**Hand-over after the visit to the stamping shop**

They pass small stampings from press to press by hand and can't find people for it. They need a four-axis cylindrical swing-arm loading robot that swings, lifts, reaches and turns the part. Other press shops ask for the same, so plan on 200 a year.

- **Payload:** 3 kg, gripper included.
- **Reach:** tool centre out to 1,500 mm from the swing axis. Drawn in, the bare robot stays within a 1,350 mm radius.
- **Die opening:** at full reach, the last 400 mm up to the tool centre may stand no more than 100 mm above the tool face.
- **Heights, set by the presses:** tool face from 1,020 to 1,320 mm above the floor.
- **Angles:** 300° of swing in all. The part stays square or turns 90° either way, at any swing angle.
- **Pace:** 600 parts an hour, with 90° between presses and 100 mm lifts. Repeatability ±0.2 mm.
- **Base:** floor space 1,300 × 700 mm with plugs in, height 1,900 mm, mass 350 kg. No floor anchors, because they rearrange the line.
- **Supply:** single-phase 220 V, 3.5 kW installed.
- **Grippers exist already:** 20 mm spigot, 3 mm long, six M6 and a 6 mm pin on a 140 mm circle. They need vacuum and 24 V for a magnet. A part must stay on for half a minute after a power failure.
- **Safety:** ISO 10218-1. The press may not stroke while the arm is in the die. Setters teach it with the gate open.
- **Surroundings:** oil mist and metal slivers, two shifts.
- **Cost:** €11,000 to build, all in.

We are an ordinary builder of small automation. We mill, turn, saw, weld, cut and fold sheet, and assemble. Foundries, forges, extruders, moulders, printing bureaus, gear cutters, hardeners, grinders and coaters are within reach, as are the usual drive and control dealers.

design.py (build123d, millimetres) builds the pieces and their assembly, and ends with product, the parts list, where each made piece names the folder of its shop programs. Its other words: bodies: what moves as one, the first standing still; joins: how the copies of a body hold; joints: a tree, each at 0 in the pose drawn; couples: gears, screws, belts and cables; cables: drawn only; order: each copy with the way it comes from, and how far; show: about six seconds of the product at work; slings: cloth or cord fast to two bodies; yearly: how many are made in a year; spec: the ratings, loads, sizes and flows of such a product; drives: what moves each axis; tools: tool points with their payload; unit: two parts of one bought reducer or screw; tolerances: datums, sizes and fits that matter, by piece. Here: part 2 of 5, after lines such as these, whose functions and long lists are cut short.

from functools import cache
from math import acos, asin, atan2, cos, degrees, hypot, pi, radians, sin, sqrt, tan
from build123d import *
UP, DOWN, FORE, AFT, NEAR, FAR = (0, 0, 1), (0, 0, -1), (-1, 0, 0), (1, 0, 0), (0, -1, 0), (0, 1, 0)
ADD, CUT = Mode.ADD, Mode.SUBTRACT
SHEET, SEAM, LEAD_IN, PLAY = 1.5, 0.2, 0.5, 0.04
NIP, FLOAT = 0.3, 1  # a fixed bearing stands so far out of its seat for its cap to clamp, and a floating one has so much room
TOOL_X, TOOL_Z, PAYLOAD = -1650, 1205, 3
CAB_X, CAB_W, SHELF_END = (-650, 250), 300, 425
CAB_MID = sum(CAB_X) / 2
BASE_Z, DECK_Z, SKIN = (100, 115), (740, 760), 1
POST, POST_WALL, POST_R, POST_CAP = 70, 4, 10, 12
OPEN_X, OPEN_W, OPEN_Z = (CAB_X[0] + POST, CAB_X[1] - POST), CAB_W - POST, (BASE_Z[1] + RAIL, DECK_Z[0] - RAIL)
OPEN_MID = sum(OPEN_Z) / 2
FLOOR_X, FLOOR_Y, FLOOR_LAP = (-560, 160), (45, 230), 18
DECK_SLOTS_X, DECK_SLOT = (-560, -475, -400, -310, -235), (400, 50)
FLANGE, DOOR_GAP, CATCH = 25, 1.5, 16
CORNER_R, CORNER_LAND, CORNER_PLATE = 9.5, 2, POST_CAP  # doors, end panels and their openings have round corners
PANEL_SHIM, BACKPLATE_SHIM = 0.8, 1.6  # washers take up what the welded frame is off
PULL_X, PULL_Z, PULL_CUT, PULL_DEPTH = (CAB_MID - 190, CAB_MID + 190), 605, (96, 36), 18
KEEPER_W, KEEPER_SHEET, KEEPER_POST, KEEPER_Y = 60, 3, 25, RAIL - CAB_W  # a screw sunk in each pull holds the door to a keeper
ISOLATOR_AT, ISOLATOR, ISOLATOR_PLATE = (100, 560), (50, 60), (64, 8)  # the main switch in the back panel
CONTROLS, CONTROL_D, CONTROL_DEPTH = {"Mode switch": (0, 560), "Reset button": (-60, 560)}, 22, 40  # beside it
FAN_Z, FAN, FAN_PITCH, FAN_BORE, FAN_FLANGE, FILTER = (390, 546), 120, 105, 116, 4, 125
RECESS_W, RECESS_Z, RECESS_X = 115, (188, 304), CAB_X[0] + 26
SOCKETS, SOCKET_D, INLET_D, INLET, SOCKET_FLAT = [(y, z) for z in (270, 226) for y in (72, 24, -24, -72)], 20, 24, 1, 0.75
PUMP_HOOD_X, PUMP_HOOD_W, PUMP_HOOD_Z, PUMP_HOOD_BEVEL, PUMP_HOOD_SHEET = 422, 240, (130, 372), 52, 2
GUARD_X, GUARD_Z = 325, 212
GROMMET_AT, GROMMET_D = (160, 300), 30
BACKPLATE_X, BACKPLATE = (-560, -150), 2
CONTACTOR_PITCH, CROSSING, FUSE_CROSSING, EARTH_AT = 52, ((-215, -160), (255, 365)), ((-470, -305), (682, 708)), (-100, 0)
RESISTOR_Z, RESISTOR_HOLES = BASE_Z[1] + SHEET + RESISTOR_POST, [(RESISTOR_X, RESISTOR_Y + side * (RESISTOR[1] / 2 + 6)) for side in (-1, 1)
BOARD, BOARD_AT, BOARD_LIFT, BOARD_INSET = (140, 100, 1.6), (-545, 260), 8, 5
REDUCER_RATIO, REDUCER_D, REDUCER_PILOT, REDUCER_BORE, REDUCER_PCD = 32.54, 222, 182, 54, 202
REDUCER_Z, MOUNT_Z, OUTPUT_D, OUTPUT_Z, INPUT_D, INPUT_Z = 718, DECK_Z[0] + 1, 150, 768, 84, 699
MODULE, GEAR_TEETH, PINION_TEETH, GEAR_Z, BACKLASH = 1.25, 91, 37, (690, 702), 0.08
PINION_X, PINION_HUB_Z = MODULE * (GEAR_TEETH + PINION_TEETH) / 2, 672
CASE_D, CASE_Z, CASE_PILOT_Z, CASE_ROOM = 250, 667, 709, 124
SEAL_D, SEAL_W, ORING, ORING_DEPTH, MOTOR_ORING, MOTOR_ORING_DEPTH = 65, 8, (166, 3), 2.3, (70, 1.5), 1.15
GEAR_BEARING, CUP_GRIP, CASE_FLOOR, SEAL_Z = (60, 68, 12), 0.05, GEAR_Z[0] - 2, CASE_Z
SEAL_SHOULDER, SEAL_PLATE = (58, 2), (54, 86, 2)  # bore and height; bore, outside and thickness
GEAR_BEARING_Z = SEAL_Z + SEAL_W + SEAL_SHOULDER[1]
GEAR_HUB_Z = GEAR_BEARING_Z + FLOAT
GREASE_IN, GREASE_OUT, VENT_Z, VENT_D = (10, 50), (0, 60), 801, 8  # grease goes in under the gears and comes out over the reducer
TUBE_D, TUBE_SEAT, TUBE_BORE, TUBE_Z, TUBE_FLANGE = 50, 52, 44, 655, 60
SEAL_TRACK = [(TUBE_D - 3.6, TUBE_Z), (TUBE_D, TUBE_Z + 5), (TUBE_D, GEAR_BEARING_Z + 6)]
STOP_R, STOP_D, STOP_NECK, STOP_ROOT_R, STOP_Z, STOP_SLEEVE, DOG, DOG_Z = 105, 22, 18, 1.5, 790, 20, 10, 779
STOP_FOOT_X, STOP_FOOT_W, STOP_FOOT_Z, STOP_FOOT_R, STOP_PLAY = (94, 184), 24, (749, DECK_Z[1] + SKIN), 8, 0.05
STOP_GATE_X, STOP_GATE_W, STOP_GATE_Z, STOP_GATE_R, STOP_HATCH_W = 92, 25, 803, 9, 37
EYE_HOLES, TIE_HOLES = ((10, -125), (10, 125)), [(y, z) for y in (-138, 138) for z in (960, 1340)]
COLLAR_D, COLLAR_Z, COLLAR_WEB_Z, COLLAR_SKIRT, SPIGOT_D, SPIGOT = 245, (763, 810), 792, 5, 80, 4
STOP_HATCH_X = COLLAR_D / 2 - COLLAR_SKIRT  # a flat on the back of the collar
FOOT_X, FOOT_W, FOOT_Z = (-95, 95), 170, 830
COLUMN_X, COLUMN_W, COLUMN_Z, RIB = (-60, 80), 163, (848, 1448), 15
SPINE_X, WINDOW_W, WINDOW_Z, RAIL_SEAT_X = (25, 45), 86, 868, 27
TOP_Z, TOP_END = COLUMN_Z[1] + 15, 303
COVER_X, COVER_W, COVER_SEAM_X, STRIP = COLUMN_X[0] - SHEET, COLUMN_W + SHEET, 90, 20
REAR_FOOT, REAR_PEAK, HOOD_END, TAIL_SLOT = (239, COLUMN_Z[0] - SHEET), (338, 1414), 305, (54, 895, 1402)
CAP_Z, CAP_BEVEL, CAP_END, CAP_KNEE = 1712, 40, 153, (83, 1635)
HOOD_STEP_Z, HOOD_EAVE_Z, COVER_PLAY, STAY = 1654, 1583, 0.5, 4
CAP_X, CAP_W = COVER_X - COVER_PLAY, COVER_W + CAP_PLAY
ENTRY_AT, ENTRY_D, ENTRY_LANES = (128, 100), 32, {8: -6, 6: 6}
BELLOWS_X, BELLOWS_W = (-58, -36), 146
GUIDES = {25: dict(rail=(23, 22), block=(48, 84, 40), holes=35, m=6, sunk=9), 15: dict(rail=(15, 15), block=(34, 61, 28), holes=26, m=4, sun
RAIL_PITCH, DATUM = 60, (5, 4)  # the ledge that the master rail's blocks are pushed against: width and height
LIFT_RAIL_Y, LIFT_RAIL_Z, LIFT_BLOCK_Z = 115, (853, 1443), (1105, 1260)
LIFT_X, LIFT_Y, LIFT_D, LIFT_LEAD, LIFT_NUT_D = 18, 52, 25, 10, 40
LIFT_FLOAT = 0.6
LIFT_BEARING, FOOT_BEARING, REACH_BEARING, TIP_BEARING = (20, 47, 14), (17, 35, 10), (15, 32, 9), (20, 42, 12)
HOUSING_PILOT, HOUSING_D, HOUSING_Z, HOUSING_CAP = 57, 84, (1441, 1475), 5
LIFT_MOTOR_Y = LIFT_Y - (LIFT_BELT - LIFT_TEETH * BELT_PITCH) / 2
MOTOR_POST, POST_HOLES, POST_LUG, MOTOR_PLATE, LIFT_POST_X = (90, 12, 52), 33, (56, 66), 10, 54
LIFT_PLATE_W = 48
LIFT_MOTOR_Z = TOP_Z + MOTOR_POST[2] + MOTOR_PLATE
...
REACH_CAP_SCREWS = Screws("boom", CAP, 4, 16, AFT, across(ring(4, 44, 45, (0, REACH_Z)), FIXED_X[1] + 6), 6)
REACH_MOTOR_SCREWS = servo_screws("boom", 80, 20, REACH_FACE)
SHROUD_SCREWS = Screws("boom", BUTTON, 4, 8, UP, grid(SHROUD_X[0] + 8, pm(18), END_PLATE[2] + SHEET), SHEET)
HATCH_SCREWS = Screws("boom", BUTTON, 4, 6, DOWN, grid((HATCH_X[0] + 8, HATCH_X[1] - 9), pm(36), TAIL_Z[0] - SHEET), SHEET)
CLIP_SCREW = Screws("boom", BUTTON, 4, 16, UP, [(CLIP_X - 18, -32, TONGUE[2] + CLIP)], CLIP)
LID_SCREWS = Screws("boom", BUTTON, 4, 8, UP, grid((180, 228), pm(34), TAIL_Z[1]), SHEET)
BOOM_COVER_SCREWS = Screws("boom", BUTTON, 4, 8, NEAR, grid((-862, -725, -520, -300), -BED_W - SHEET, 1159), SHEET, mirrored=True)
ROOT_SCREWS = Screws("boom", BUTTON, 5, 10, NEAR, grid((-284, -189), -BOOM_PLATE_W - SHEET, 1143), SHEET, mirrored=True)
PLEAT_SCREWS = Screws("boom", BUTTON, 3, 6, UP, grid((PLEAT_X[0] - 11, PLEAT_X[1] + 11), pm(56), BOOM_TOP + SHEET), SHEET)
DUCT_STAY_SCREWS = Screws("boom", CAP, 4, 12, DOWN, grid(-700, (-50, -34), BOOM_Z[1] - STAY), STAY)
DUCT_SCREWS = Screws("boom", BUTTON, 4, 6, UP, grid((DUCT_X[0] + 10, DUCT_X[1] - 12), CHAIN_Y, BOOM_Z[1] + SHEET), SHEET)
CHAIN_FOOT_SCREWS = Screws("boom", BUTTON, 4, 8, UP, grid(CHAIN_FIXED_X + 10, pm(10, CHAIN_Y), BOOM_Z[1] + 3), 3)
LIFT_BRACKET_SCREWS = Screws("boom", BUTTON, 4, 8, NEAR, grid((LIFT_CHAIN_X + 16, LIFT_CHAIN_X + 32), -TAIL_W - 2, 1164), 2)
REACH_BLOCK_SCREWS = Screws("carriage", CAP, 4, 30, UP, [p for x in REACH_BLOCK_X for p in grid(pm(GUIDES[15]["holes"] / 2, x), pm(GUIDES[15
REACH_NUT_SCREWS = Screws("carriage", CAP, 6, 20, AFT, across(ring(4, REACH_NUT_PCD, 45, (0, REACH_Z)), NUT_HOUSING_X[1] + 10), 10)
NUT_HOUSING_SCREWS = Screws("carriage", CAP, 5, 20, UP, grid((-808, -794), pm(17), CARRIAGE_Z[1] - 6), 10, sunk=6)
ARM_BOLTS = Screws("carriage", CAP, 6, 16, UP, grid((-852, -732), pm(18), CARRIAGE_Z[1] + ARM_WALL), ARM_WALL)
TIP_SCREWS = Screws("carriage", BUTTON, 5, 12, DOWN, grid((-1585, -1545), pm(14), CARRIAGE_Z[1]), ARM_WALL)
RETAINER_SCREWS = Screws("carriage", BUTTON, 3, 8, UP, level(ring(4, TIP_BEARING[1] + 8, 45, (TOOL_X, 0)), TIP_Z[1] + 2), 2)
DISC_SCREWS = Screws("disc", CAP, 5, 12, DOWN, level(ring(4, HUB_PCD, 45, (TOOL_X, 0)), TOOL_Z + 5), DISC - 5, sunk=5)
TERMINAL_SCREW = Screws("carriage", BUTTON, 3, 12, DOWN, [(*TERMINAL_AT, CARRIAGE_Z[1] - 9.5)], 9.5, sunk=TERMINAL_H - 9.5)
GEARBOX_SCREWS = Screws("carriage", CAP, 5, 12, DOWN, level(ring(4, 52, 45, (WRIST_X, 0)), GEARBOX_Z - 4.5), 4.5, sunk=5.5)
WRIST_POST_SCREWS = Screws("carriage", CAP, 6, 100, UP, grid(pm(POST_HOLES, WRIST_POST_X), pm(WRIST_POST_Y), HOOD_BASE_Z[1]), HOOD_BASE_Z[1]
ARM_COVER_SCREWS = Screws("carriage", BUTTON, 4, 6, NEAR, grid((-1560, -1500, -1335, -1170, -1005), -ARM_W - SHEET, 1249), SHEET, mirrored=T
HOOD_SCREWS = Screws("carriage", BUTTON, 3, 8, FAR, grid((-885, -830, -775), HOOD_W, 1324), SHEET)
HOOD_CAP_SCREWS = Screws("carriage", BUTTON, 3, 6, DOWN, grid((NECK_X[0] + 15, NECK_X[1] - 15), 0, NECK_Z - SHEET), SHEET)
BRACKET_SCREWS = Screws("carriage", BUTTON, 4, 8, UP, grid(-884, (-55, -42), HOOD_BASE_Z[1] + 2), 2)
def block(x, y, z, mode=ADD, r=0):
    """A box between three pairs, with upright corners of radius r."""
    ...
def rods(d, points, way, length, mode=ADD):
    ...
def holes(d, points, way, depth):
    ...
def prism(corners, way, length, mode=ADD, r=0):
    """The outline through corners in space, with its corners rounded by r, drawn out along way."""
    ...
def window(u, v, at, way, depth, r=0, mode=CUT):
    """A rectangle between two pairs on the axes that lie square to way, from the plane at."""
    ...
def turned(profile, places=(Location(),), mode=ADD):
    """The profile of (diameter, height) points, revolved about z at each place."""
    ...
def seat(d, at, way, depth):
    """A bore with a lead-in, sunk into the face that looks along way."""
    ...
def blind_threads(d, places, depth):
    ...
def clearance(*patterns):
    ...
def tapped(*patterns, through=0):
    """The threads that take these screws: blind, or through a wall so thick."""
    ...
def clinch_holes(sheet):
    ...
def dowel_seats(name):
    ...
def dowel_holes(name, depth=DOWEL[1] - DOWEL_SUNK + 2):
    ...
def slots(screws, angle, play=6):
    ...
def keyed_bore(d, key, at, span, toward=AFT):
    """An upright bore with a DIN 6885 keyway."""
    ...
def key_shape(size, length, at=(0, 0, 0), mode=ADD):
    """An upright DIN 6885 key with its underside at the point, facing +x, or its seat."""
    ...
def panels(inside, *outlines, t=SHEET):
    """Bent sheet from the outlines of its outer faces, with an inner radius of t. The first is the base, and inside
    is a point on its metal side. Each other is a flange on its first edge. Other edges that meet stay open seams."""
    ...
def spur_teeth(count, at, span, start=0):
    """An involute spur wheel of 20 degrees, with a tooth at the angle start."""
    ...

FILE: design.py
def stop_foot(play, mode):
    """The stop pin's foot, or its pocket in the deck."""
    block((STOP_FOOT_X[0] - play, STOP_FOOT_X[1] + play), pm(STOP_FOOT_W + play), STOP_FOOT_Z, mode, STOP_FOOT_R + play)


def make_deck():
    with BuildPart() as p:
        block(CAB_X, pm(CAB_W), DECK_Z, r=POST_R)
        holes(REDUCER_D + 4, [(0, 0, DECK_Z[0])], UP, MOUNT_Z - DECK_Z[0])  # faced flat for the reducer
        seat(REDUCER_PILOT, (0, 0, MOUNT_Z), DOWN, DECK_Z[1] - MOUNT_Z)
        with BuildSketch(Plane.XY.offset(DECK_Z[0])), Locations([(x, 0) for x in DECK_SLOTS_X]):
            SlotOverall(*DECK_SLOT, rotation=90)
        extrude(amount=DECK_Z[1] - DECK_Z[0], mode=CUT)
        clearance(DECK_BOLTS)
        tapped(REDUCER_BOLTS, CASE_BOLTS, BACKPLATE_HEADS, TANK_SCREWS, through=DECK_Z[1] - DECK_Z[0])
        stop_foot(STOP_PLAY, CUT)
        clearance(STOP_SCREWS)
    return p.part


def make_deck_skin():
    """A wear sheet that keeps press oil out of the deck's bolt holes."""
    with BuildPart() as p:
        block((CAB_X[0] + 1, CAB_X[1] - 1), pm(CAB_W - 1), (DECK_Z[1], DECK_Z[1] + SKIN), r=POST_R - 1)
        holes(COLLAR_D - 10, [(0, 0, DECK_Z[1])], UP, SKIN)
        stop_foot(COVER_PLAY, CUT)
    return p.part

def make_floor_sheet():
    """The fans' air leaves through its slots."""
    with BuildPart() as p:
        block((FLOOR_X[0] - FLOOR_LAP, FLOOR_X[1] + FLOOR_LAP), (-FLOOR_Y[1] - FLOOR_LAP, 6 - FLOOR_Y[0]), (BASE_Z[1], BASE_Z[1] + SHEET), r=3)
        with BuildSketch(Plane.XY.offset(BASE_Z[1])), Locations((CAB_MID, -sum(FLOOR_Y) / 2)), GridLocations(40, 1, 16, 1):
            SlotOverall(130, 6, rotation=90)
        extrude(amount=SHEET, mode=CUT)
        clearance(FLOOR_SCREWS)
        holes(METRIC[RESISTOR_SCREWS.d][1], level(RESISTOR_HOLES, BASE_Z[1]), UP, SHEET)
    return p.part


def tray(corners, way, depth):
    """A panel with a flange on each side."""
    shifted = [tuple(c + depth * w for c, w in zip(corner, way)) for corner in corners]
    panels(shifted[0], corners, *[[corners[k - 1], corners[k], shifted[k], shifted[k - 1]] for k in range(4)])


def round_tray(corners, way, depth):
    """A panel with round corners, and a flange on each side between them."""
    corners, short = [Vector(c) for c in corners], CORNER_R + 2 * SHEET
    toward = lambda a, b: tuple(a + (b - a).normalized() * short)
    bends = [(toward(a, b), toward(b, a)) for a, b in zip(corners, corners[1:] + corners[:1])]
    behind = lambda point: tuple(Vector(point) + Vector(way) * depth)
    with BuildPart() as tray_part:
        panels(behind(corners[0]), [q for corner, bend in zip(corners, bends) for q in (tuple(corner), *bend)], *[[a, b, behind(b), behind(a)] for a, b in bends])
        edges = tray_part.edges().filter_by(Axis((0, 0, 0), way))
        fillet([edges.sort_by_distance(corner)[0] for corner in corners], CORNER_R - LEAD_IN)
    add(tray_part.part)


def make_door():
    x0, x1, z0, z1 = OPEN_X[0] + DOOR_GAP, OPEN_X[1] - DOOR_GAP, OPEN_Z[0], OPEN_Z[1] - DOOR_GAP
    with BuildPart() as p:
        round_tray(along([(x0, z0), (x1, z0), (x1, z1), (x0, z1)], -CAB_W), FAR, FLANGE)
        for x in PULL_X:
            window(pm(PULL_CUT[0] / 2, x), pm(PULL_CUT[1] / 2, PULL_Z), -CAB_W, FAR, SHEET, 2)
        holes(9, [at for at, _ in DOOR_PINS.seats], UP, SHEET)
    return p.part


def make_door_keeper():
    """It hangs from the top rail behind a pull."""
    x, back = pm(KEEPER_W / 2, PULL_X[0]), KEEPER_Y + KEEPER_SHEET
    section = [(back, PULL_Z - 12), (back, OPEN_Z[1]), (KEEPER_Y - 22, OPEN_Z[1])]
    with BuildPart() as p:
        panels((PULL_X[0], -CAB_W, PULL_Z), *runs(section, x), t=KEEPER_SHEET)
        clearance(KEEPER_SCREWS)
        holes(DOOR_SCREWS.d, [(PULL_X[0], KEEPER_Y, PULL_Z)], FAR, KEEPER_SHEET)
    return p.part


def end_panel(x, way):
    w, z0, z1 = OPEN_W - PANEL_SHIM, OPEN_Z[0] + DOOR_GAP, OPEN_Z[1] - DOOR_GAP
    round_tray(across([(-w, z0), (w, z0), (w, z1), (-w, z1)], x), way, FLANGE)


def make_front_panel():
    with BuildPart() as p:
        end_panel(CAB_X[0], AFT)
        holes(FAN_BORE, grid(CAB_X[0], 0, FAN_Z), AFT, SHEET)
        window(pm(RECESS_W - SHEET), (RECESS_Z[0] + SHEET, RECESS_Z[1] - SHEET), CAB_X[0], AFT, SHEET, 1)
        clearance(FRONT_SCREWS, FAN_SCREWS)
    return p.part


def make_back_panel():
    with BuildPart() as p:
        end_panel(CAB_X[1], FORE)
        holes(GROMMET_D, [(CAB_X[1], *GROMMET_AT)], FORE, SHEET)
        holes(CONTROL_D + 0.5, across([ISOLATOR_AT, *CONTROLS.values()], CAB_X[1]), FORE, SHEET)
        clearance(BACK_SCREWS, PUMP_HOOD_SCREWS, ISOLATOR_SCREWS)
    return p.part


def make_socket_recess():
    corners = across([(-RECESS_W, RECESS_Z[0]), (RECESS_W, RECESS_Z[0]), (RECESS_W, RECESS_Z[1]), (-RECESS_W, RECESS_Z[1])], RECESS_X)
    with BuildPart() as p:
        tray(corners, FORE, RECESS_X - CAB_X[0] - SHEET)
        window(pm(RECESS_W - 22), (RECESS_Z[0] + 18, RECESS_Z[1] - 15), RECESS_X, FORE, SHEET, 4)
        clinch_holes("Socket recess")
    return p.part


def make_socket_plate():
    """Two flats in each hole keep its socket from turning."""
    with BuildPart() as p:
        window(pm(RECESS_W - 4), (RECESS_Z[0] + 4, RECESS_Z[1] - 4), RECESS_X - SHEET, FORE, 2, 2, ADD)
        for k, at in enumerate(across(SOCKETS, RECESS_X - SHEET)):
            d = INLET_D if k == INLET else SOCKET_D
            with BuildSketch(Plane(at, UP, FORE)):
                Circle(d / 2 + 0.25)
                Rectangle(2 * d, d - 2 * SOCKET_FLAT + 0.4, mode=Mode.INTERSECT)
            extrude(amount=2, mode=CUT)
        clearance(SOCKET_SCREWS)
    return p.part


def make_pump_hood():
    x0, x1, w, (z0, z1), bevel = CAB_X[1], PUMP_HOOD_X, PUMP_HOOD_W, PUMP_HOOD_Z, PUMP_HOOD_BEVEL
    side = [(x1, z0), (x1, z1 - bevel), (x1 - bevel, z1), (x0, z1), (x0, z1 - 6), (x0, z0)]
    ends = [[along(side, y), [(x0, y, z0), (x0, y, z1 - 6), (x0, y * 0.85, z1 - 12), (x0, y * 0.85, z0)]] for y in pm(w)]
    with BuildPart() as p:
        panels((x0, 0, z0), *strips(side[:4], w), *ends[0], *ends[1], t=PUMP_HOOD_SHEET)
        for y, way in ((-w, FAR), (w, NEAR)):
            holes(FAN_BORE - 6, [(GUARD_X, y, GUARD_Z)], way, PUMP_HOOD_SHEET)
        clinch_holes("Pump hood")
    return p.part


def strips(profile, w):
    """The faces that an outline in x and z sweeps from side to side."""
    return [[(a[0], -w, a[1]), (a[0], w, a[1]), (b[0], w, b[1]), (b[0], -w, b[1])] for a, b in zip(profile, profile[1:])]


def runs(section, x):
    """The faces that a section in y and z sweeps along x."""
    return [[(x[0], *a), (x[1], *a), (x[1], *b), (x[0], *b)] for a, b in zip(section, section[1:])]


def make_backplate():
    top = DECK_Z[0] - BACKPLATE_SHIM
    section = [(26, BASE_Z[1]), (0, BASE_Z[1]), (0, top), (26, top)]
    with BuildPart() as p:
        panels((CAB_MID, 10, OPEN_MID), *runs(section, BACKPLATE_X), t=BACKPLATE)
        clearance(BACKPLATE_FEET, BACKPLATE_HEADS)
        clinch_holes("Backplate")
        for opening in (CROSSING, FUSE_CROSSING):  # wires cross from side to side here
            window(*opening, 0, FAR, BACKPLATE, 12)
    return p.part


def make_interface_board():
    with BuildPart() as p:
        block((0, BOARD[0]), (0, BOARD[1]), (0, BOARD[2]))
        holes(3.2, level(BOARD_HOLES, 0), UP, BOARD[2])
    return p.part


# Swing

def make_gear_case():
    """The lip seal goes in from below, so that it is changed with the case in place."""
    groove = ORING[0] + ORING[1]
    with BuildPart() as p:
        turned([(SEAL_SHOULDER[0], CASE_Z), (CASE_D - 2, CASE_Z), (CASE_D, CASE_Z + 1), (CASE_D, REDUCER_Z - 1), (CASE_D - 2, REDUCER_Z), (SEAL_SHOULDER[0], REDUCER_Z)])
        seat(REDUCER_PILOT, (0, 0, REDUCER_Z), UP, REDUCER_Z - CASE_PILOT_Z)
        holes(CASE_ROOM, [(0, 0, CASE_FLOOR)], UP, 40)
        seat(GEAR_BEARING[1] - CUP_GRIP, (0, 0, CASE_FLOOR), UP, CASE_FLOOR - GEAR_BEARING_Z)
        seat(SEAL_D, (0, 0, SEAL_Z), DOWN, SEAL_W)
        turned([(groove - 4, CASE_PILOT_Z), (groove + 4, CASE_PILOT_Z), (groove + 4, CASE_PILOT_Z - ORING_DEPTH), (groove - 4, CASE_PILOT_Z - ORING_DEPTH)], mode=CUT)
        holes(MOTOR_ORING[0] + 4, [(PINION_X, 0, CASE_Z)], UP, MOTOR_ORING_DEPTH)
        holes(SERVOS[80]["pilot"], [(PINION_X, 0, CASE_Z)], UP, 4)
        holes(54, [(PINION_X, 0, CASE_Z)], UP, GEAR_Z[1] + 2 - CASE_Z)
        clearance(CASE_BOLTS)
        holes(METRIC[REDUCER_BOLTS.d][2], [at for at, _ in REDUCER_BOLTS.seats], DOWN, REDUCER_BOLTS.d + 1)
        tapped(SWING_MOTOR_SCREWS, SEAL_SCREWS)
        holes(6, [(*GREASE_IN, CASE_Z)], UP, CASE_FLOOR - CASE_Z)
    return p.part


def make_seal_plate():
    """It holds the lip seal in against the grease; its flat clears the motor."""
    bore, outside, thickness = SEAL_PLATE
    with BuildPart() as p:
        rods(outside, [(0, 0, CASE_Z)], DOWN, thickness)
        holes(bore, [(0, 0, CASE_Z)], DOWN, thickness)
        block((PINION_X - 42, outside), pm(outside), (CASE_Z - thickness, CASE_Z), CUT)
        clearance(SEAL_SCREWS)
    return p.part


def make_centre_gear():
    """It is bolted to the reducer's centre pinion, and its hardened hub runs in the gear case's needle bearing."""
    hub = GEAR_BEARING[0]
    with BuildPart() as p:
        spur_teeth(GEAR_TEETH, (0, 0), GEAR_Z)
        turned([(0, GEAR_HUB_Z), (hub - 2 * LEAD_IN, GEAR_HUB_Z), (hub, GEAR_HUB_Z + LEAD_IN), (hub, GEAR_Z[0]), (0, GEAR_Z[0])])
        holes(REDUCER_BORE, [(0, 0, GEAR_HUB_Z)], UP, GEAR_Z[1] - GEAR_HUB_Z)
        seat(INPUT_D, (0, 0, GEAR_Z[1]), UP, GEAR_Z[1] - INPUT_Z)
        clearance(GEAR_SCREWS)
    return p.part


def make_swing_pinion():
    with BuildPart() as p:
        spur_teeth(PINION_TEETH, (PINION_X, 0), GEAR_Z)
        rods(38, [(PINION_X, 0, PINION_HUB_Z)], UP, GEAR_Z[0] - PINION_HUB_Z)
        keyed_bore(SERVOS[80]["shaft"], SERVOS[80]["key"], (PINION_X, 0), (PINION_HUB_Z, GEAR_Z[1]))
        seat(SERVOS[80]["shaft"], (PINION_X, 0, PINION_HUB_Z), DOWN, 1)
        holes(PINION_SCREW.d, [(PINION_X, 0, PINION_SCREW.seats[0][0][2])], FAR, 20)
    return p.part


def make_collar():
    """The stop pin stands in the groove under it and comes out through the gate at its back. A web across that groove is the dog."""
    (z0, z1), skirt, boss = COLLAR_Z, COLLAR_D - 2 * COLLAR_SKIRT, OUTPUT_D + 14
    with BuildPart() as p:
        turned([(TUBE_SEAT, OUTPUT_Z - 3), (boss, OUTPUT_Z - 3), (boss, DOG_Z), (skirt, DOG_Z), (skirt, z0), (COLLAR_D, z0), (COLLAR_D, z1 - 1),
                (COLLAR_D - 2, z1), (SPIGOT_D - PLAY, z1), (SPIGOT_D - PLAY, z1 + SPIGOT - LEAD_IN), (SPIGOT_D - PLAY - 2 * LEAD_IN, z1 + SPIGOT), (TUBE_SEAT, z1 + SPIGOT)])
        block((STOP_GATE_X, COLLAR_D), pm(STOP_GATE_W), (z0, STOP_GATE_Z), CUT, r=STOP_GATE_R)
        with BuildSketch(Plane.XY.offset(DOG_Z)) as groove:
            Circle(skirt / 2)
            Circle(boss / 2, mode=CUT)
            Rectangle(COLLAR_D, DOG, align=(Align.MAX, Align.CENTER), mode=CUT)
            fillet([v for v in groove.vertices() if v.X < 0], 7)
        extrude(amount=COLLAR_WEB_Z - DOG_Z, mode=CUT)
        block((STOP_HATCH_X, COLLAR_D), pm(COLLAR_D), COLLAR_Z, CUT)
        tapped(STOP_HATCH_SCREWS)
        seat(OUTPUT_D, (0, 0, OUTPUT_Z - 3), DOWN, 3)
        holes(TUBE_FLANGE + 1, [(0, 0, z1)], UP, SPIGOT)
        seat(TUBE_SEAT, (0, 0, z1), UP, 1)
        clearance(COLLAR_BOLTS)
        tapped(FOOT_BOLTS, through=z1 - COLLAR_WEB_Z)
        dowel_seats("Collar")
        holes(6, level(JACK_HOLES, z1), DOWN, z1 - OUTPUT_Z)  # screws in these lift it off its pilot
        # The grease outlet rises from the reducer's output, across a joint with liquid gasket, and leaves on the far side
        holes(VENT_D + 1, [(*GREASE_OUT, OUTPUT_Z)], UP, VENT_Z + 4 - OUTPUT_Z)
        holes(VENT_D - 1.2, [(0, COLLAR_D / 2, VENT_Z)], NEAR, COLLAR_D / 2 - GREASE_OUT[1])
        holes(VENT_D, [(0, COLLAR_D / 2, VENT_Z)], NEAR, 14)
    return p.part


def make_stop_pin():
    """One piece with its foot, which is bedded on liquid gasket. Its neck is ductile, so that it bends before the reducer is harmed."""
    top = STOP_FOOT_Z[1]
    with BuildPart() as p:
        stop_foot(0, ADD)
        rods(STOP_NECK, [(STOP_R, 0, top)], UP, STOP_Z - top)
        fillet(p.edges(Select.LAST).filter_by(GeomType.CIRCLE).sort_by(Axis.Z)[0], STOP_ROOT_R)
        tapped(STOP_SCREWS, through=top - STOP_FOOT_Z[0])
    return p.part


def make_stop_hatch():
    with BuildPart() as p:
        window(pm(STOP_HATCH_W), (COLLAR_Z[0], COLLAR_Z[1] - 1), STOP_HATCH_X, AFT, SHEET, 3, ADD)
        clearance(STOP_HATCH_SCREWS)
    return p.part


def make_cable_tube():
    """It turns with the column and keeps the cables off the gears. Its flange squares it in the collar, and the lip seal
    runs on its hardened and ground end, which has the lead-in of DIN 3760."""
    low, top, bonded = COLLAR_Z[1], COLLAR_Z[1] + SPIGOT, TUBE_SEAT - 0.03
    with BuildPart() as p:
        turned([(TUBE_BORE + 1, TUBE_Z), *SEAL_TRACK, (TUBE_SEAT - 0.5, SEAL_TRACK[-1][1]), (TUBE_SEAT - 0.5, OUTPUT_Z + 4), (bonded, OUTPUT_Z + 8), (bonded, low), (TUBE_FLANGE, low), (TUBE_FLANGE, top),
                (TUBE_BORE + 2, top), (TUBE_BORE, top - 1), (TUBE_BORE, TUBE_Z + 0.5)])
    return p.part


# Column

def make_column_foot():
    top = COLUMN_Z[0]
    with BuildPart() as p:
        block(FOOT_X, pm(FOOT_W), (COLLAR_Z[1], FOOT_Z))
        block(COLUMN_X, pm(COLUMN_W), (FOOT_Z, top))
        holes(TUBE_BORE, [(0, 0, top)], DOWN, top - COLLAR_Z[1])
        seat(TUBE_BORE, (0, 0, top), UP, 1)
        seat(SPIGOT_D, (0, 0, COLLAR_Z[1]), DOWN, SPIGOT + 1)
        seat(FOOT_BEARING[1], (LIFT_X, LIFT_Y, top), UP, FOOT_BEARING[2] + FLOAT)
        holes(28, [(LIFT_X, LIFT_Y, top)], DOWN, FOOT_BEARING[2] + 4)
        holes(8, level(EYE_HOLES, top), DOWN, top - COLLAR_Z[1])
        dowel_holes("Collar")
        dowel_holes("Spine foot")
        clearance(FOOT_BOLTS, RIB_BOLTS)
        tapped(STAY_SCREWS, UPPER_CLAMP_SCREWS)
        blind_threads(6, [frame(at) for at in level(LIFT_BUFFER_AT, top)], 12)
    return p.part


def make_spine():
    """The boom's tail passes between its two legs. Each rail is pushed against the inner wall of its groove, and dowels in
    the milled ends locate the foot and the top plate."""
    half = GUIDES[25]["rail"][0] / 2
    with BuildPart() as p:
        block(SPINE_X, pm(COLUMN_W - RIB), COLUMN_Z)
        window(pm(WINDOW_W), (WINDOW_Z, TOP_Z), SPINE_X[0], AFT, SPINE_X[1] - SPINE_X[0], 10)
        block((SPINE_X[0], LIFT_X + 19), pm(19, LIFT_Y), COLUMN_Z, CUT)
        for side in (-1, 1):
            block((SPINE_X[0], RAIL_SEAT_X), (side * (LIFT_RAIL_Y - half), side * (LIFT_RAIL_Y + half + 1)), COLUMN_Z, CUT)
        holes(7, across(TIE_HOLES, SPINE_X[0]), AFT, SPINE_X[1] - SPINE_X[0])
        tapped(LIFT_RAIL_SCREWS, through=SPINE_X[1] - RAIL_SEAT_X)
        tapped(RIB_BOLTS, TOP_BOLTS, RIB_SCREWS, LIFT_CHAIN_SCREWS)
        dowel_seats("Spine foot")
        dowel_seats("Spine head")
    return p.part


def make_rib():
    """It is bolted to the spine's edge; turned over, it serves the far side."""
    with BuildPart() as p:
        block(COLUMN_X, (-COLUMN_W, RIB - COLUMN_W), COLUMN_Z, r=SHEET)
        tapped(RIB_BOLTS, TOP_BOLTS, STRIP_SCREWS)
        clearance(RIB_SCREWS)
    return p.part


def make_top_plate():
    thickness = TOP_Z - COLUMN_Z[1]
    with BuildPart() as p:
        block((COLUMN_X[0], TOP_END), pm(COLUMN_W), (COLUMN_Z[1], TOP_Z), r=3)
        holes(ENTRY_D, [(*ENTRY_AT, TOP_Z)], DOWN, thickness)  # the lift motor's plugs pass here
        seat(HOUSING_PILOT, (LIFT_X, LIFT_Y, TOP_Z), UP, thickness)
        clearance(TOP_BOLTS, REAR_SCREWS)
        dowel_holes("Spine head", thickness)
        tapped(HOUSING_SCREWS, LIFT_POST_SCREWS, through=thickness)
        tapped(CAP_SCREWS, UPPER_HOOD_SCREWS)
        holes(6, level(LIFT_BUFFER_AT, TOP_Z), DOWN, thickness)
    return p.part


LIFT_AXIS = Pos(LIFT_X, LIFT_Y)
LIFT_SEAT_Z = HOUSING_Z[1] - 2 * LIFT_BEARING[2]


def make_lift_housing():
    z0, z1, pilot, lip = HOUSING_Z[0], HOUSING_Z[1] - NIP, HOUSING_PILOT - LIFT_FLOAT, LIFT_BEARING[1] - 6
    with BuildPart() as p:
        turned([(lip, z0), (pilot - 2, z0), (pilot, z0 + 1), (pilot, TOP_Z), (HOUSING_D, TOP_Z), (HOUSING_D, z1), (lip, z1)], [LIFT_AXIS])
        seat(LIFT_BEARING[1], (LIFT_X, LIFT_Y, z1), UP, z1 - LIFT_SEAT_Z)
        clearance(HOUSING_SCREWS)
    return p.part


def make_lift_bearing_cap():
    with BuildPart() as p:
        rods(HOUSING_D, [(LIFT_X, LIFT_Y, HOUSING_Z[1])], UP, HOUSING_CAP)
        holes(LIFT_BEARING[1] - 6, [(LIFT_X, LIFT_Y, HOUSING_Z[1])], UP, HOUSING_CAP)
        clearance(HOUSING_SCREWS)
    return p.part


def make_motor_post():
    """A screw in its lug pushes the motor plate along, to tension the belt and keep it so."""
    length, width, height = MOTOR_POST
    with BuildPart() as p:
        block((-length / 2, POST_LUG[1]), pm(width / 2), (0, height))
        block(POST_LUG, pm(width / 2), (height, height + MOTOR_PLATE))
        holes(METRIC[6][1], grid(pm(POST_HOLES), 0, 0), UP, height)
        holes(LIFT_JACKS.d, [(POST_LUG[0], 0, height + MOTOR_PLATE / 2)], AFT, POST_LUG[1] - POST_LUG[0])
    return p.part


def make_lift_motor_plate():
    """It slides on its posts to tension the belt."""
    with BuildPart() as p:
        block(pm(LIFT_POST_X + 9, LIFT_X), pm(LIFT_PLATE_W, LIFT_MOTOR_Y), (LIFT_MOTOR_Z - MOTOR_PLATE, LIFT_MOTOR_Z), r=4)
        seat(SERVOS[80]["pilot"], (LIFT_X, LIFT_MOTOR_Y, LIFT_MOTOR_Z), UP, MOTOR_PLATE)
        tapped(LIFT_MOTOR_SCREWS, through=MOTOR_PLATE)
        slots(LIFT_POST_SCREWS, 90)
    return p.part


def make_side_cover():
    z0, z1 = COLUMN_Z
    with BuildPart() as p:
        panels((0, 0, z0), along([(COVER_X, z0), (COVER_X, z1), (COVER_SEAM_X, z1), (COVER_SEAM_X, z0)], -COVER_W),
               across([(-COVER_W, z0), (-COVER_W, z1), (STRIP - COVER_W, z1), (STRIP - COVER_W, z0)], COVER_X))
        clearance(STRIP_SCREWS)
    return p.part


def make_rear_cover():
    x0, top, (w, low, high) = COVER_SEAM_X + 0.5, COLUMN_Z[1], TAIL_SLOT
    side = [REAR_FOOT, REAR_PEAK, (HOOD_END, top), (x0, top), (x0, REAR_FOOT[1])]
    ends = [[along(side, y), [(x0, y, top), (HOOD_END, y, top), (HOOD_END - 25, y * 0.85, top), (x0, y * 0.85, top)]] for y in pm(COVER_W)]
    slope = (Vector(REAR_PEAK[0], 0, REAR_PEAK[1]) - Vector(REAR_FOOT[0], 0, REAR_FOOT[1])).normalized()
    on_back = lambda z: REAR_FOOT[0] + (z - REAR_FOOT[1]) * slope.X / slope.Z
    with BuildPart() as p:
        panels((0, 0, top), *strips(side[:3], COVER_W), *strips([REAR_FOOT, side[-1]], COVER_W), *ends[0], *ends[1])
        prism(strips([(on_back(low), low), (on_back(high), high)], w)[0], (-slope.Z, 0, slope.X), SHEET, CUT, r=8)  # the tail runs in this slot
        clinch_holes("Rear cover")
        clearance(REAR_FOOT_SCREW)
    return p.part


def make_cover_stay():
    with BuildPart() as p:
        block((54, 205), pm(22), (COLUMN_Z[0], COLUMN_Z[0] + STAY), r=4)
        clearance(STAY_SCREWS)
        tapped(REAR_FOOT_SCREW, through=STAY)
    return p.part

def make_column_cap():
    z0 = COLUMN_Z[1] + 0.5
    side = [(CAP_X, z0), (CAP_X, CAP_Z - CAP_BEVEL), (CAP_X + CAP_BEVEL, CAP_Z), (CAP_END, CAP_Z), CAP_KNEE, (CAP_KNEE[0], z0)]
    with BuildPart() as p:
        panels((0, 0, z0), *strips(side[:4], CAP_W), along(side, -CAP_W), along(side, CAP_W))
        clearance(CAP_SCREWS)
    return p.part


def make_upper_hood():
    z0, step, knee = COLUMN_Z[1] + 0.5, CAP_END + 2, CAP_KNEE[0] + 0.5
    side = [(HOOD_END, z0), (HOOD_END, HOOD_EAVE_Z), (step, HOOD_STEP_Z), (step, CAP_Z), (knee, CAP_KNEE[1] - 0.5), (knee, z0)]
    with BuildPart() as p:
        panels((0, 0, z0), *strips(side[:4], CAP_W), along(side, -CAP_W), along(side, CAP_W))
        clearance(UPPER_HOOD_SCREWS)
    return p.part


# Boom

def make_saddle():
    flank = GUIDES[25]["block"][0] / 2 - LIFT_RAIL_Y
    with BuildPart() as p:
        window(pm(SADDLE_W), SADDLE_Z, SADDLE_X[0], AFT, SADDLE_X[1] - SADDLE_X[0], 4, ADD)
        block((SADDLE_X[1], SADDLE_X[1] + DATUM[1]), (flank, flank + DATUM[0]), SADDLE_Z)
        holes(REACH_D + 4, [(SADDLE_X[0], 0, REACH_Z)], AFT, SADDLE_X[1] - SADDLE_X[0])
        holes(CABLE_HOLE[1], [(SADDLE_X[0], CABLE_HOLE[0], REACH_Z)], AFT, SADDLE_X[1] - SADDLE_X[0])
        clearance(LIFT_BLOCK_SCREWS, SADDLE_BOLTS, NUT_BLOCK_BOLTS)
        dowel_holes("Boom plate edge")
        dowel_holes("Nut block")
    return p.part


def make_boom_plate():
    with BuildPart() as p:
        block((BOOM_PLATE_X, SADDLE_X[0]), pm(BOOM_PLATE_W), BOOM_Z)
        clearance(GUSSET_BOLTS, BED_BOLTS)
        tapped(SADDLE_BOLTS, ROOT_SCREWS, DUCT_SCREWS)
        dowel_seats("Boom plate edge")
        dowel_seats("Boom plate")
    return p.part


def make_gusset():
    outline = [(SADDLE_X[0], BOOM_Z[1]), (SADDLE_X[0], GUSSET_Z), (GUSSET_KNEE_X, GUSSET_Z), GUSSET_TOE, (GUSSET_TOE[0], BOOM_Z[1])]
    with BuildPart() as p:
        prism(along(outline, -GUSSET_Y[1]), FAR, GUSSET_Y[1] - GUSSET_Y[0])
        tapped(SADDLE_BOLTS, GUSSET_BOLTS, LEDGE_SCREWS)
    return p.part


def make_bellows_ledge():
    with BuildPart() as p:
        block((BELLOWS_X[0] - 1, BELLOWS_X[1] + 2), pm(BELLOWS_W), (GUSSET_Z, GUSSET_Z + LEDGE))
        clearance(LEDGE_SCREWS)
    return p.part


def make_nut_block():
    """It holds the lift nut beside the shaft that drives the reach screw, and its tongue carries the tail."""
    with BuildPart() as p:
        block((SADDLE_X[1], TONGUE[0]), NUT_BLOCK_Y, (TAIL_FLOOR, NUT_BLOCK_Z))
        block((NUT_BLOCK_X, TONGUE[0]), NUT_BLOCK_Y, (TONGUE[2], NUT_BLOCK_Z), CUT)
        block((NUT_BLOCK_X, 2 * TONGUE[0]), (TONGUE[1], 2 * NUT_BLOCK_Y[1]), (TAIL_FLOOR, TONGUE[2]), CUT, r=11)
        seat(LIFT_NUT_D + LIFT_FLOAT, (LIFT_X, LIFT_Y, NUT_BLOCK_Z), UP, NUT_BLOCK_Z - TAIL_FLOOR)
        holes(REACH_D + 4, [(SADDLE_X[1], 0, REACH_Z)], AFT, NUT_BLOCK_X - SADDLE_X[1])
        tapped(NUT_BLOCK_BOLTS, LIFT_NUT_SCREWS, TAIL_SCREWS, CLIP_SCREW)
        dowel_seats("Nut block")
    return p.part


def make_bed():
    """Each rail is pushed against a shoulder, and both bearings of the reach screw are dowelled to its milled ends."""
    top = BED_Z + BED_SHOULDER
    with BuildPart() as p:
        block(BED_X, pm(BED_W), (BOOM_Z[1], BED_Z))
        block(BED_X, pm(REACH_RAIL_Y - GUIDES[15]["rail"][0] / 2), (BED_Z, top))
        block(BED_X, pm(TROUGH[0]), (TROUGH[1], top), CUT)
        tapped(BED_BOLTS, REACH_RAIL_SCREWS, NOSE_SCREWS, HEEL_SCREWS, BOOM_COVER_SCREWS, DUCT_STAY_SCREWS)
        dowel_holes("Boom plate")
        dowel_seats("Bed nose")
        dowel_seats("Bed heel")
    return p.part


def make_bed_end():
    """It holds the reach screw's floating bearing and two buffers."""
    thickness, w, top = END_PLATE
    with BuildPart() as p:
        window(pm(w), (BOOM_Z[1], top), BED_X[0], FORE, thickness, 3, ADD)
        seat(REACH_BEARING[1], (BED_X[0], 0, REACH_Z), AFT, REACH_BEARING[2] + FLOAT)
        holes(REACH_D + 4, [(BED_X[0], 0, REACH_Z)], FORE, thickness)
        holes(REACH_BUFFER[2], grid(BED_X[0], pm(REACH_BUFFER_AT[0]), REACH_BUFFER_AT[1]), FORE, thickness)
        clearance(NOSE_SCREWS)
        dowel_holes("Bed nose", thickness)
    return p.part


def make_heel_block():
    """It holds the reach screw's thrust bearings and two buffers."""
    thickness, (_, w, top) = HEEL_SCREWS.grip, END_PLATE
    with BuildPart() as p:
        window(pm(w), (BOOM_Z[1], top), BED_X[1], AFT, thickness, 3, ADD)
        seat(REACH_BEARING[1], (BED_X[1] + thickness, 0, REACH_Z), AFT, FIXED_X[1] - NIP - FIXED_X[0])
        holes(REACH_BEARING[1] - 4, [(BED_X[1], 0, REACH_Z)], AFT, thickness)
        blind_threads(REACH_BUFFER[2], [frame(at, FORE) for at in grid(BED_X[1], pm(REACH_BUFFER_AT[0]), REACH_BUFFER_AT[1])], 12)
        clearance(HEEL_SCREWS)
        tapped(REACH_CAP_SCREWS, SHROUD_SCREWS)
        dowel_holes("Bed heel", thickness)
    return p.part


def make_coupling_guard():
    (nose, x0, x1), w, top, low = SHROUD_X, SHROUD_W, END_PLATE[2] + SHEET, REACH_Z - 22
    roof = level([(nose, -w), (x0, -w), (x1, -w), (x1, w), (x0, w), (nose, w)], top)
    with BuildPart() as p:
        panels((x0, 0, low), roof, *[along([(x0, top), (x1, top), (x1, low), (x0, low)], y) for y in pm(w)])
        clearance(SHROUD_SCREWS)
    return p.part


def make_tail_channel():
    (x0, x1), z0, z1 = TAIL_X, TAIL_Z[0], TAIL_SPLIT_Z
    side = [(x0, z0), (x1 - 14, z0), (x1, z0 + 14), (x1, z1), (x0, z1)]
    with BuildPart() as p:
        panels((x0, 0, z1), *strips(side[:2], TAIL_W), along(side, -TAIL_W), along(side, TAIL_W), t=TAIL_SHEET)
        block((PLUG_GAP[0], 2 * x1), pm(PLUG_GAP[1]), (z0, TAIL_FLOOR), CUT, r=5)
        clearance(TAIL_SCREWS, DRIVE_SCREWS)
        tapped(HATCH_SCREWS, through=TAIL_SHEET)
        clinch_holes("Tail channel")
    return p.part


def make_tail_hatch():
    with BuildPart() as p:
        block(HATCH_X, pm(HATCH_W), (TAIL_Z[0] - SHEET, TAIL_Z[0]), r=3)
        clearance(HATCH_SCREWS)
    return p.part


def make_tail_lid():
    x0, x1, z0, z1 = DRIVE_X[0], TAIL_X[1], TAIL_SPLIT_Z + 0.3, TAIL_Z[1]
    side = [(x0, z1), (x1, z1), (x1, z0), (x0, z0)]
    inner = TAIL_W - TAIL_SHEET - 0.5
    flap = [(-TAIL_W, z1), (TAIL_W, z1), (TAIL_W, z0), (inner, z0), (inner, TAIL_Z[0] + 14), (-inner, TAIL_Z[0] + 14), (-inner, z0), (-TAIL_W, z0)]
    with BuildPart() as p:
        panels((x0, 0, z0), *strips(side[:2], TAIL_W), across(flap, x1), along(side, -TAIL_W), along(side, TAIL_W))
        clearance(LID_SCREWS)
    return p.part


def make_reach_housing():
    """Coupling chamber and motor flange. It takes only torque: the shaft between the two couplings lets it lie 1 mm off line."""
    (x0, x1), top = DRIVE_X, TAIL_Z[1] - SHEET
    with BuildPart() as p:
        block(DRIVE_X, pm(DRIVE_W), (TAIL_FLOOR, top))
        seat(SERVOS[80]["pilot"], (x1, 0, REACH_Z), AFT, 4)
        holes(46, [(x1, 0, REACH_Z)], FORE, x1 - x0)
        holes(44, [(COUPLING_X[0] + 19, 0, top)], DOWN, top - REACH_Z)
        block(DRIVE_X, pm(26), (TAIL_FLOOR, TAIL_FLOOR + 13), CUT)
        tapped(DRIVE_SCREWS, REACH_MOTOR_SCREWS, LID_SCREWS)
    return p.part


def make_reach_bearing_cap():
    with BuildPart() as p:
        rods(56, [(FIXED_X[1], 0, REACH_Z)], AFT, REACH_CAP_SCREWS.grip)
        holes(REACH_BEARING[1] - 4, [(FIXED_X[1], 0, REACH_Z)], AFT, REACH_CAP_SCREWS.grip)
        clearance(REACH_CAP_SCREWS)
    return p.part


def make_boom_cover():
    """A hem to screw on, an undercut with the chin, the flank, the shoulder and the bellows' track."""
    section = [(-y, z) for y, z in BOOM_SECTION]
    fronts = (CHIN_X, CHIN_X, BOOM_X[0], BOOM_X[0], BOOM_X[0], BOOM_X[0])
    faces = [[(xa, *a), (BOOM_X[1], *a), (BOOM_X[1], *b), (xb, *b)] for a, b, xa, xb in zip(section, section[1:], fronts, fronts[1:])]
    with BuildPart() as p:
        panels((0, 0, REACH_Z), *faces)
        clearance(BOOM_COVER_SCREWS)
        clinch_holes("Boom cover")
    return p.part


def make_far_boom_cover():
    with BuildPart() as p:
        add(mirror(make_boom_cover(), Plane.XZ, mode=Mode.PRIVATE))
    return p.part


def make_root_cover():
    """Flank, hem, shoulder and top, and at the nose a raked flap and a facet with a relief at each end of its bend."""
    hem, waist, crease, brow, top = [(-y, z) for y, z in ROOT_SECTION]
    x0, x1 = ROOT_X
    inward = lambda corner, y=top[0]: (corner[0] - ROOT_RAKE * (y - corner[1]), y, corner[2])
    beside = lambda a, b: tuple(Vector(a) + (Vector(b) - Vector(a)).normalized() * 6)
    low, high = (x0, *crease), (ROOT_BROW_X, *brow)
    chin, hinge = (x0, *(a + (b - a) / 4 for a, b in zip(waist, crease))), [beside(low, high), beside(high, low)]
    with BuildPart() as p:
        panels((0, 0, REACH_Z), [(x0, *waist), (x1, *waist), (x1, *crease), low, chin], *runs([waist, hem], ROOT_X),
               [low, (x1, *crease), (x1, *brow), high, *hinge[::-1]],
               [high, (x1, *brow), (x1, *top), inward(high), beside(high, inward(high))],
               [chin, low, beside(low, inward(low)), inward(low), inward(chin, -75)],
               [*hinge, beside(high, inward(high)), inward(high), inward(low), beside(low, inward(low))])
        clearance(ROOT_SCREWS)
    return p.part


def make_far_root_cover():
    with BuildPart() as p:
        add(mirror(make_root_cover(), Plane.XZ, mode=Mode.PRIVATE))
    return p.part


def make_bellows_end():
    """It also ties the two boom covers together."""
    x = PLEAT_X[0]
    with BuildPart() as p:
        panels((x - 5, 0, PLEAT_Z[1]), *strips([(x - 19, BOOM_TOP), (x, BOOM_TOP), (x, PLEAT_Z[1])], PLEAT_W - 1))
        clearance(PLEAT_SCREWS)
    return p.part


def make_cable_duct():
    (y0, y1), z0, z1 = pm(CHAIN[0] / 2 + 0.5, CHAIN_Y), BOOM_Z[1], BOOM_Z[1] + CHAIN[1] + 1
    with BuildPart() as p:
        panels((0, CHAIN_Y, z1), *runs([(y0, z1), (y0, z0), (y1, z0), (y1, z1)], DUCT_X))
        clearance(DUCT_SCREWS)
    return p.part


def make_duct_stay():
    with BuildPart() as p:
        block((CHAIN_FIXED_X - 6, DUCT_X[0] + 20), (CHAIN_Y - 17, -26), (BOOM_Z[1] - STAY, BOOM_Z[1]), r=3)
        clearance(DUCT_STAY_SCREWS)
        tapped(DUCT_SCREWS, CHAIN_FOOT_SCREWS, through=STAY)
    return p.part


def make_lift_chain_bracket():
    x, y, (z0, z1) = LIFT_CHAIN_X, LIFT_CHAIN_Y - LIFT_CHAIN_W / 2, (1146, 1178)
    with BuildPart() as p:
        panels((x + 9, LIFT_CHAIN_Y, z0), across([(-TAIL_W, z0), (-TAIL_W, z1), (y, z1), (y, z0)], x),
               along([(x, z0), (x, z1), (x + 40, z1), (x + 40, z0)], -TAIL_W), t=2)
        clearance(LIFT_BRACKET_SCREWS)
        clinch_holes("Lift chain bracket")
    return p.part


# Carriage, arm and wrist

def make_carriage():
    """The near blocks lie against its ledge. The nut housing floats on its screws until the carriage has run from end to end."""
    flank, low = REACH_RAIL_Y + GUIDES[15]["block"][0] / 2, CARRIAGE_Z[0] - DATUM[1]
    with BuildPart() as p:
        block(CARRIAGE_X, pm(CARRIAGE_W), (low, CARRIAGE_Z[1]), r=3)
        block(CARRIAGE_X, (-flank, flank + 0.5), (low, CARRIAGE_Z[0]), CUT)
        block(CARRIAGE_X, pm(NUT_HOUSING_W + 0.5), (CARRIAGE_Z[0], NUT_HOUSING_Z[1]), CUT)
        clearance(REACH_BLOCK_SCREWS, NUT_HOUSING_SCREWS)
        tapped(ARM_BOLTS, through=CARRIAGE_Z[1] - NUT_HOUSING_Z[1])
        tapped(WRIST_POST_SCREWS)
        dowel_seats("Carriage")
    return p.part


def make_nut_housing():
    with BuildPart() as p:
        block(NUT_HOUSING_X, pm(NUT_HOUSING_W), NUT_HOUSING_Z)
        seat(REACH_NUT_D, (NUT_HOUSING_X[1], 0, REACH_Z), AFT, NUT_HOUSING_X[1] - NUT_HOUSING_X[0])
        tapped(REACH_NUT_SCREWS, NUT_HOUSING_SCREWS)
    return p.part


def make_arm():
    z0, length = CARRIAGE_Z[1], ARM_X[1] - ARM_X[0]
    with BuildPart() as p:
        window(pm(ARM_W), (z0, ARM_TOP), ARM_X[0], AFT, length, ARM_R, ADD)
        window(pm(ARM_W - ARM_WALL), (z0 + ARM_WALL, ARM_TOP - ARM_WALL), ARM_X[0], AFT, length, ARM_R - ARM_WALL)
        clearance(ARM_BOLTS, TIP_SCREWS)
        tapped(ARM_COVER_SCREWS, TERMINAL_SCREW, through=ARM_WALL)
        dowel_holes("Carriage", ARM_WALL)
        holes(METRIC[6][2], [(x, y, ARM_TOP) for (x, y, _), _ in ARM_BOLTS.seats], DOWN, ARM_WALL)  # for the driver
        holes(HOSE_HOLE, [(HOSE_IN_X, 0, ARM_TOP)], DOWN, ARM_WALL)
        holes(HOSE_HOLE, [(HOSE_OUT_X, 0, z0)], UP, ARM_WALL)
    return p.part


TIP_AXIS = Pos(TOOL_X, 0)
TIP_SEAT_Z = TIP_Z[0] + TIP_LIP
TIP_PULLEY_Z, SPINDLE_TOP = (TIP_Z[1], WRIST_BELT_Z[1] - 5), WRIST_BELT_Z[1] + 2
SPINDLE_THREAD = (17, 1, 8, 2)  # diameter, pitch, length and relief
TAB_WASHER, TAB_SLOT, TAB_SLOT_Z = 1, 5, TIP_PULLEY_Z[1] - 3  # DIN 5406 MB3 and its slot in the thread
TIP_KEY, TIP_KEY_AT = (6, 12), (TOOL_X + TIP_BEARING[0] / 2 - 3.5, 0, TIP_Z[1] + 8)


def make_tip_block():
    """Its two angular-contact bearings stand back to back, with their load centres 26 apart: 900 N on the disc's bolt circle put
    2.4 kN on each, of a static rating of 6.3 kN."""
    floor, top = CARRIAGE_Z[1] + ARM_WALL, TIP_Z[1] - NIP
    with BuildPart() as p:
        block((TIP_X, TIP_TONGUE[0]), pm(ARM_W), (TIP_Z[0], top))
        chamfer(p.edges().filter_by(Axis.Z).group_by(Axis.X)[0], TIP_BEVEL)
        block((ARM_X[0], TIP_TONGUE[0]), pm(ARM_W), (TIP_Z[0], floor), CUT)
        for side in (-1, 1):
            block((ARM_X[0] - 6, 0), (side * TIP_TONGUE[1], side * 2 * ARM_W), TIP_Z, CUT, r=6)
        seat(TIP_BEARING[1], (TOOL_X, 0, top), UP, top - TIP_SEAT_Z)
        holes(TIP_BEARING[1] - 4, [(TOOL_X, 0, TIP_Z[0])], UP, TIP_LIP)
        tapped(TIP_SCREWS, through=TIP_Z[1] - floor)
        tapped(RETAINER_SCREWS)
    return p.part


def make_bearing_retainer():
    with BuildPart() as p:
        rods(TIP_BEARING[1] + 16, [(TOOL_X, 0, TIP_Z[1])], UP, RETAINER_SCREWS.grip)
        holes(TIP_BEARING[1] - 4, [(TOOL_X, 0, TIP_Z[1])], UP, RETAINER_SCREWS.grip)
        clearance(RETAINER_SCREWS)
    return p.part


def sleeve(bore, outside, length):
    with BuildPart() as p:
        turned([(bore, 0), (outside, 0), (outside, length), (bore, length)])
    return p.part


def make_hood_spacer():
    return sleeve(METRIC[6][1], 12, HOOD_BASE_Z[0] - GEARBOX_Z)


def make_spindle():
    d, face, pilot, top = TIP_BEARING[0], TOOL_Z + DISC, DISC_PILOT - PLAY, SPINDLE_TOP
    m, pitch, length, width = SPINDLE_THREAD
    relief, root = top - length - width, m - 1.6 * pitch
    with BuildPart() as p:
        turned([(10, face - 4), (pilot - 1, face - 4), (pilot, face - 3.5), (pilot, face), (HUB_D, face), (HUB_D, HUB_Z - 1), (HUB_D - 2, HUB_Z), (23.5, HUB_Z),
                (23.5, TIP_SEAT_Z), (d, TIP_SEAT_Z), (d, relief - LEAD_IN), (d - 1, relief), (root, relief), (root, relief + width), (m, relief + width), (m, top - 0.8), (root, top), (10, top)], [TIP_AXIS])
        tapped(DISC_SCREWS, through=HUB_Z - face)
        holes(PIN_SEAT, [(*on_disc(HUB_PCD / 2, 0), face)], UP, HUB_Z - face)
        key_shape(*TIP_KEY, TIP_KEY_AT, CUT)
        key_shape(TAB_SLOT, 2 * (top - TAB_SLOT_Z), (*TIP_KEY_AT[:2], top), CUT)
    return p.part


def make_tool_disc():
    """The gripper is centred in the pilot, clocked by a pin on the bolt circle and held by six M6."""
    with BuildPart() as p:
        rods(DISC_D, [(TOOL_X, 0, TOOL_Z)], UP, DISC)
        seat(DISC_PILOT, (TOOL_X, 0, TOOL_Z + DISC), UP, DISC)
        holes(6, level(ring(6, TOOL_PCD, 30, (TOOL_X, 0)), TOOL_Z), UP, DISC)
        holes(PIN_HOLE, level([on_disc(TOOL_PCD / 2, 0), on_disc(HUB_PCD / 2, 0)], TOOL_Z), UP, DISC)
        holes(28, level(ring(6, 96, 40, (TOOL_X, 0)), TOOL_Z), UP, DISC)
        holes(5, [(*on_disc(COIL_END_R, ELBOW_ANGLE), TOOL_Z)], UP, DISC)
        holes(8, [(*on_disc(COIL_END_R, OUTLET_ANGLE), TOOL_Z)], UP, DISC)
        clearance(DISC_SCREWS)
    return p.part


def make_arm_cover():
    section = [(-y, z) for y, z in ARM_SECTION] + ARM_SECTION[::-1]
    with BuildPart() as p:
        panels((0, 0, ARM_TOP), *runs(section, ARM_COVER_X))
        clearance(ARM_COVER_SCREWS)
    return p.part


def make_tip_cover():
    """The top with its two bevels, a skirt on each, and a square flap at the front, with open corners between them. It clears
    the pulley's flange by 2.7."""
    (w, eave), (ridge, top), x = *ARM_SECTION[-2:], (TIP_END + TIP_GAP, ARM_COVER_X[0])
    roof = [(TIP_END, -ridge), (TIP_END, ridge), (x[0], ridge), (x[1], ridge), (x[1], -ridge), (x[0], -ridge)]
    skirt = [(x[0], eave), (x[1], eave), (x[1], TIP_SKIRT_Z + 12), (x[1] - 10, TIP_SKIRT_Z), (x[0], TIP_SKIRT_Z)]
    sides = [face for side in (1, -1) for face in (*runs([(side * ridge, top), (side * w, eave)], x), along(skirt, side * w))]
    with BuildPart() as p:
        panels((x[1], 0, TIP_SKIRT_Z), level(roof, top), *sides, *strips([(TIP_END, top), (TIP_END, TIP_SKIRT_Z)], ridge))
    return p.part


def make_wrist_motor_plate():
    """It slides on its posts to tension the belt."""
    with BuildPart() as p:
        block(WRIST_PLATE_X, pm(WRIST_POST_Y + 6.5), (GEARBOX_Z - MOTOR_PLATE, GEARBOX_Z), r=3)
        seat(40, (WRIST_X, 0, GEARBOX_Z), UP, MOTOR_PLATE)
        holes(18, [(HOSE_IN_X, 0, GEARBOX_Z)], DOWN, MOTOR_PLATE)
        clearance(GEARBOX_SCREWS)
        slots(WRIST_POST_SCREWS, 0)
    return p.part


def make_hood_base():
    with BuildPart() as p:
        block((HOOD_X[0] + SHEET + COVER_PLAY, HOOD_LEDGE_X), (SHEET + 2 * COVER_PLAY - HOOD_W, HOOD_W - SHEET), HOOD_BASE_Z, r=2)
        block((WRIST_X - 36, HOSE_IN_X + 10), pm(33), HOOD_BASE_Z, CUT, r=7)
        clearance(WRIST_POST_SCREWS)
        tapped(BRACKET_SCREWS, through=HOOD_BASE_Z[1] - HOOD_BASE_Z[0])
        tapped(HOOD_SCREWS)
    return p.part


def hood_section(low):
    w, top, b = HOOD_W, HOOD_Z[1], HOOD_BEVEL
    return [(b - w, top), (w - b, top), (w, top - b), (w, low), (-w, low), (-w, top - b)]


def make_hood_back():
    with BuildPart() as p:
        prism(across(hood_section(HOOD_BASE_Z[1] + 0.3), HOOD_X[1]), FORE, SHEET, r=2 * SHEET)
    return p.part

def make_carriage_hood():
    x0, x1, w, (z0, z1) = HOOD_X[0], HOOD_X[1] - SHEET, HOOD_W, HOOD_Z
    section = hood_section(z0)
    notch = [(x0 + 7, z0), (x0 + 7, 1358), (-862, 1358), (-826, z0)]
    with BuildPart() as p:
        panels((x0, 0, z0), *runs(section[:4], (x0, x1)), *runs([section[0], *section[:3:-1]], (x0, x1)), across(section, x0))
        prism(along(notch, -w), FAR, SHEET, CUT)
        window(DISPLAY_X, DISPLAY_Z, -w, FAR, SHEET)
        for at in LOUVRE_X:
            prism(along([(at + x, LOUVRE_Z + z) for x, z in LOUVRE], -w), FAR, SHEET, CUT, r=0.5)
        window((NECK_X[0] + 6, NECK_X[1] - 4), pm(NECK_W - 2), z1, DOWN, SHEET, 4)
        clearance(HOOD_SCREWS)
    return p.part


def make_hood_neck():
    with BuildPart() as p:
        tray(level([(NECK_X[0], -NECK_W), (NECK_X[1], -NECK_W), (NECK_X[1], NECK_W), (NECK_X[0], NECK_W)], NECK_Z), DOWN, NECK_Z - HOOD_Z[1])
        window((NECK_X[0] + 26, NECK_X[1] - 26), pm(28), NECK_Z, DOWN, SHEET, 4)
        clearance(HOOD_CAP_SCREWS)
    return p.part


def make_hood_cap():
    (height, slope), length = HOOD_CAP, NECK_X[1] - NECK_X[0]
    with BuildPart() as p:
        for inset, rise, mode in ((0, height, ADD), (3, height - 2.5, CUT)):
            with BuildSketch(Plane.XY.offset(NECK_Z)), Locations((sum(NECK_X) / 2, 0)):
                Rectangle(length - 2 * inset, 2 * (NECK_W - inset))
            extrude(amount=rise, taper=degrees(atan2(slope, height)), mode=mode)
        bosses = [(x, y, NECK_Z) for (x, y, _), _ in HOOD_CAP_SCREWS.seats]
        rods(9, bosses, UP, height - 2)
        holes(4, bosses, UP, 7)
    return p.part


def make_chain_bracket():
    (y0, y1), top = pm(CHAIN[0] / 2 + 4.5, CHAIN_Y), HOOD_BASE_Z[1] + 2
    x0, x1 = CHAIN_LOOP_X - 15, -873
    with BuildPart() as p:
        panels((x0, 0, 0), level([(x0, y0), (x1, y0), (x1, -35), (x1 - 22, -35), (x1 - 22, y1), (x0, y1)], top),
               along([(x0, top), (x1, top), (x1, top - 25), (x0, top - 25)], y0), t=2)
        clearance(BRACKET_SCREWS)
        clinch_holes("Chain bracket")
    return p.part
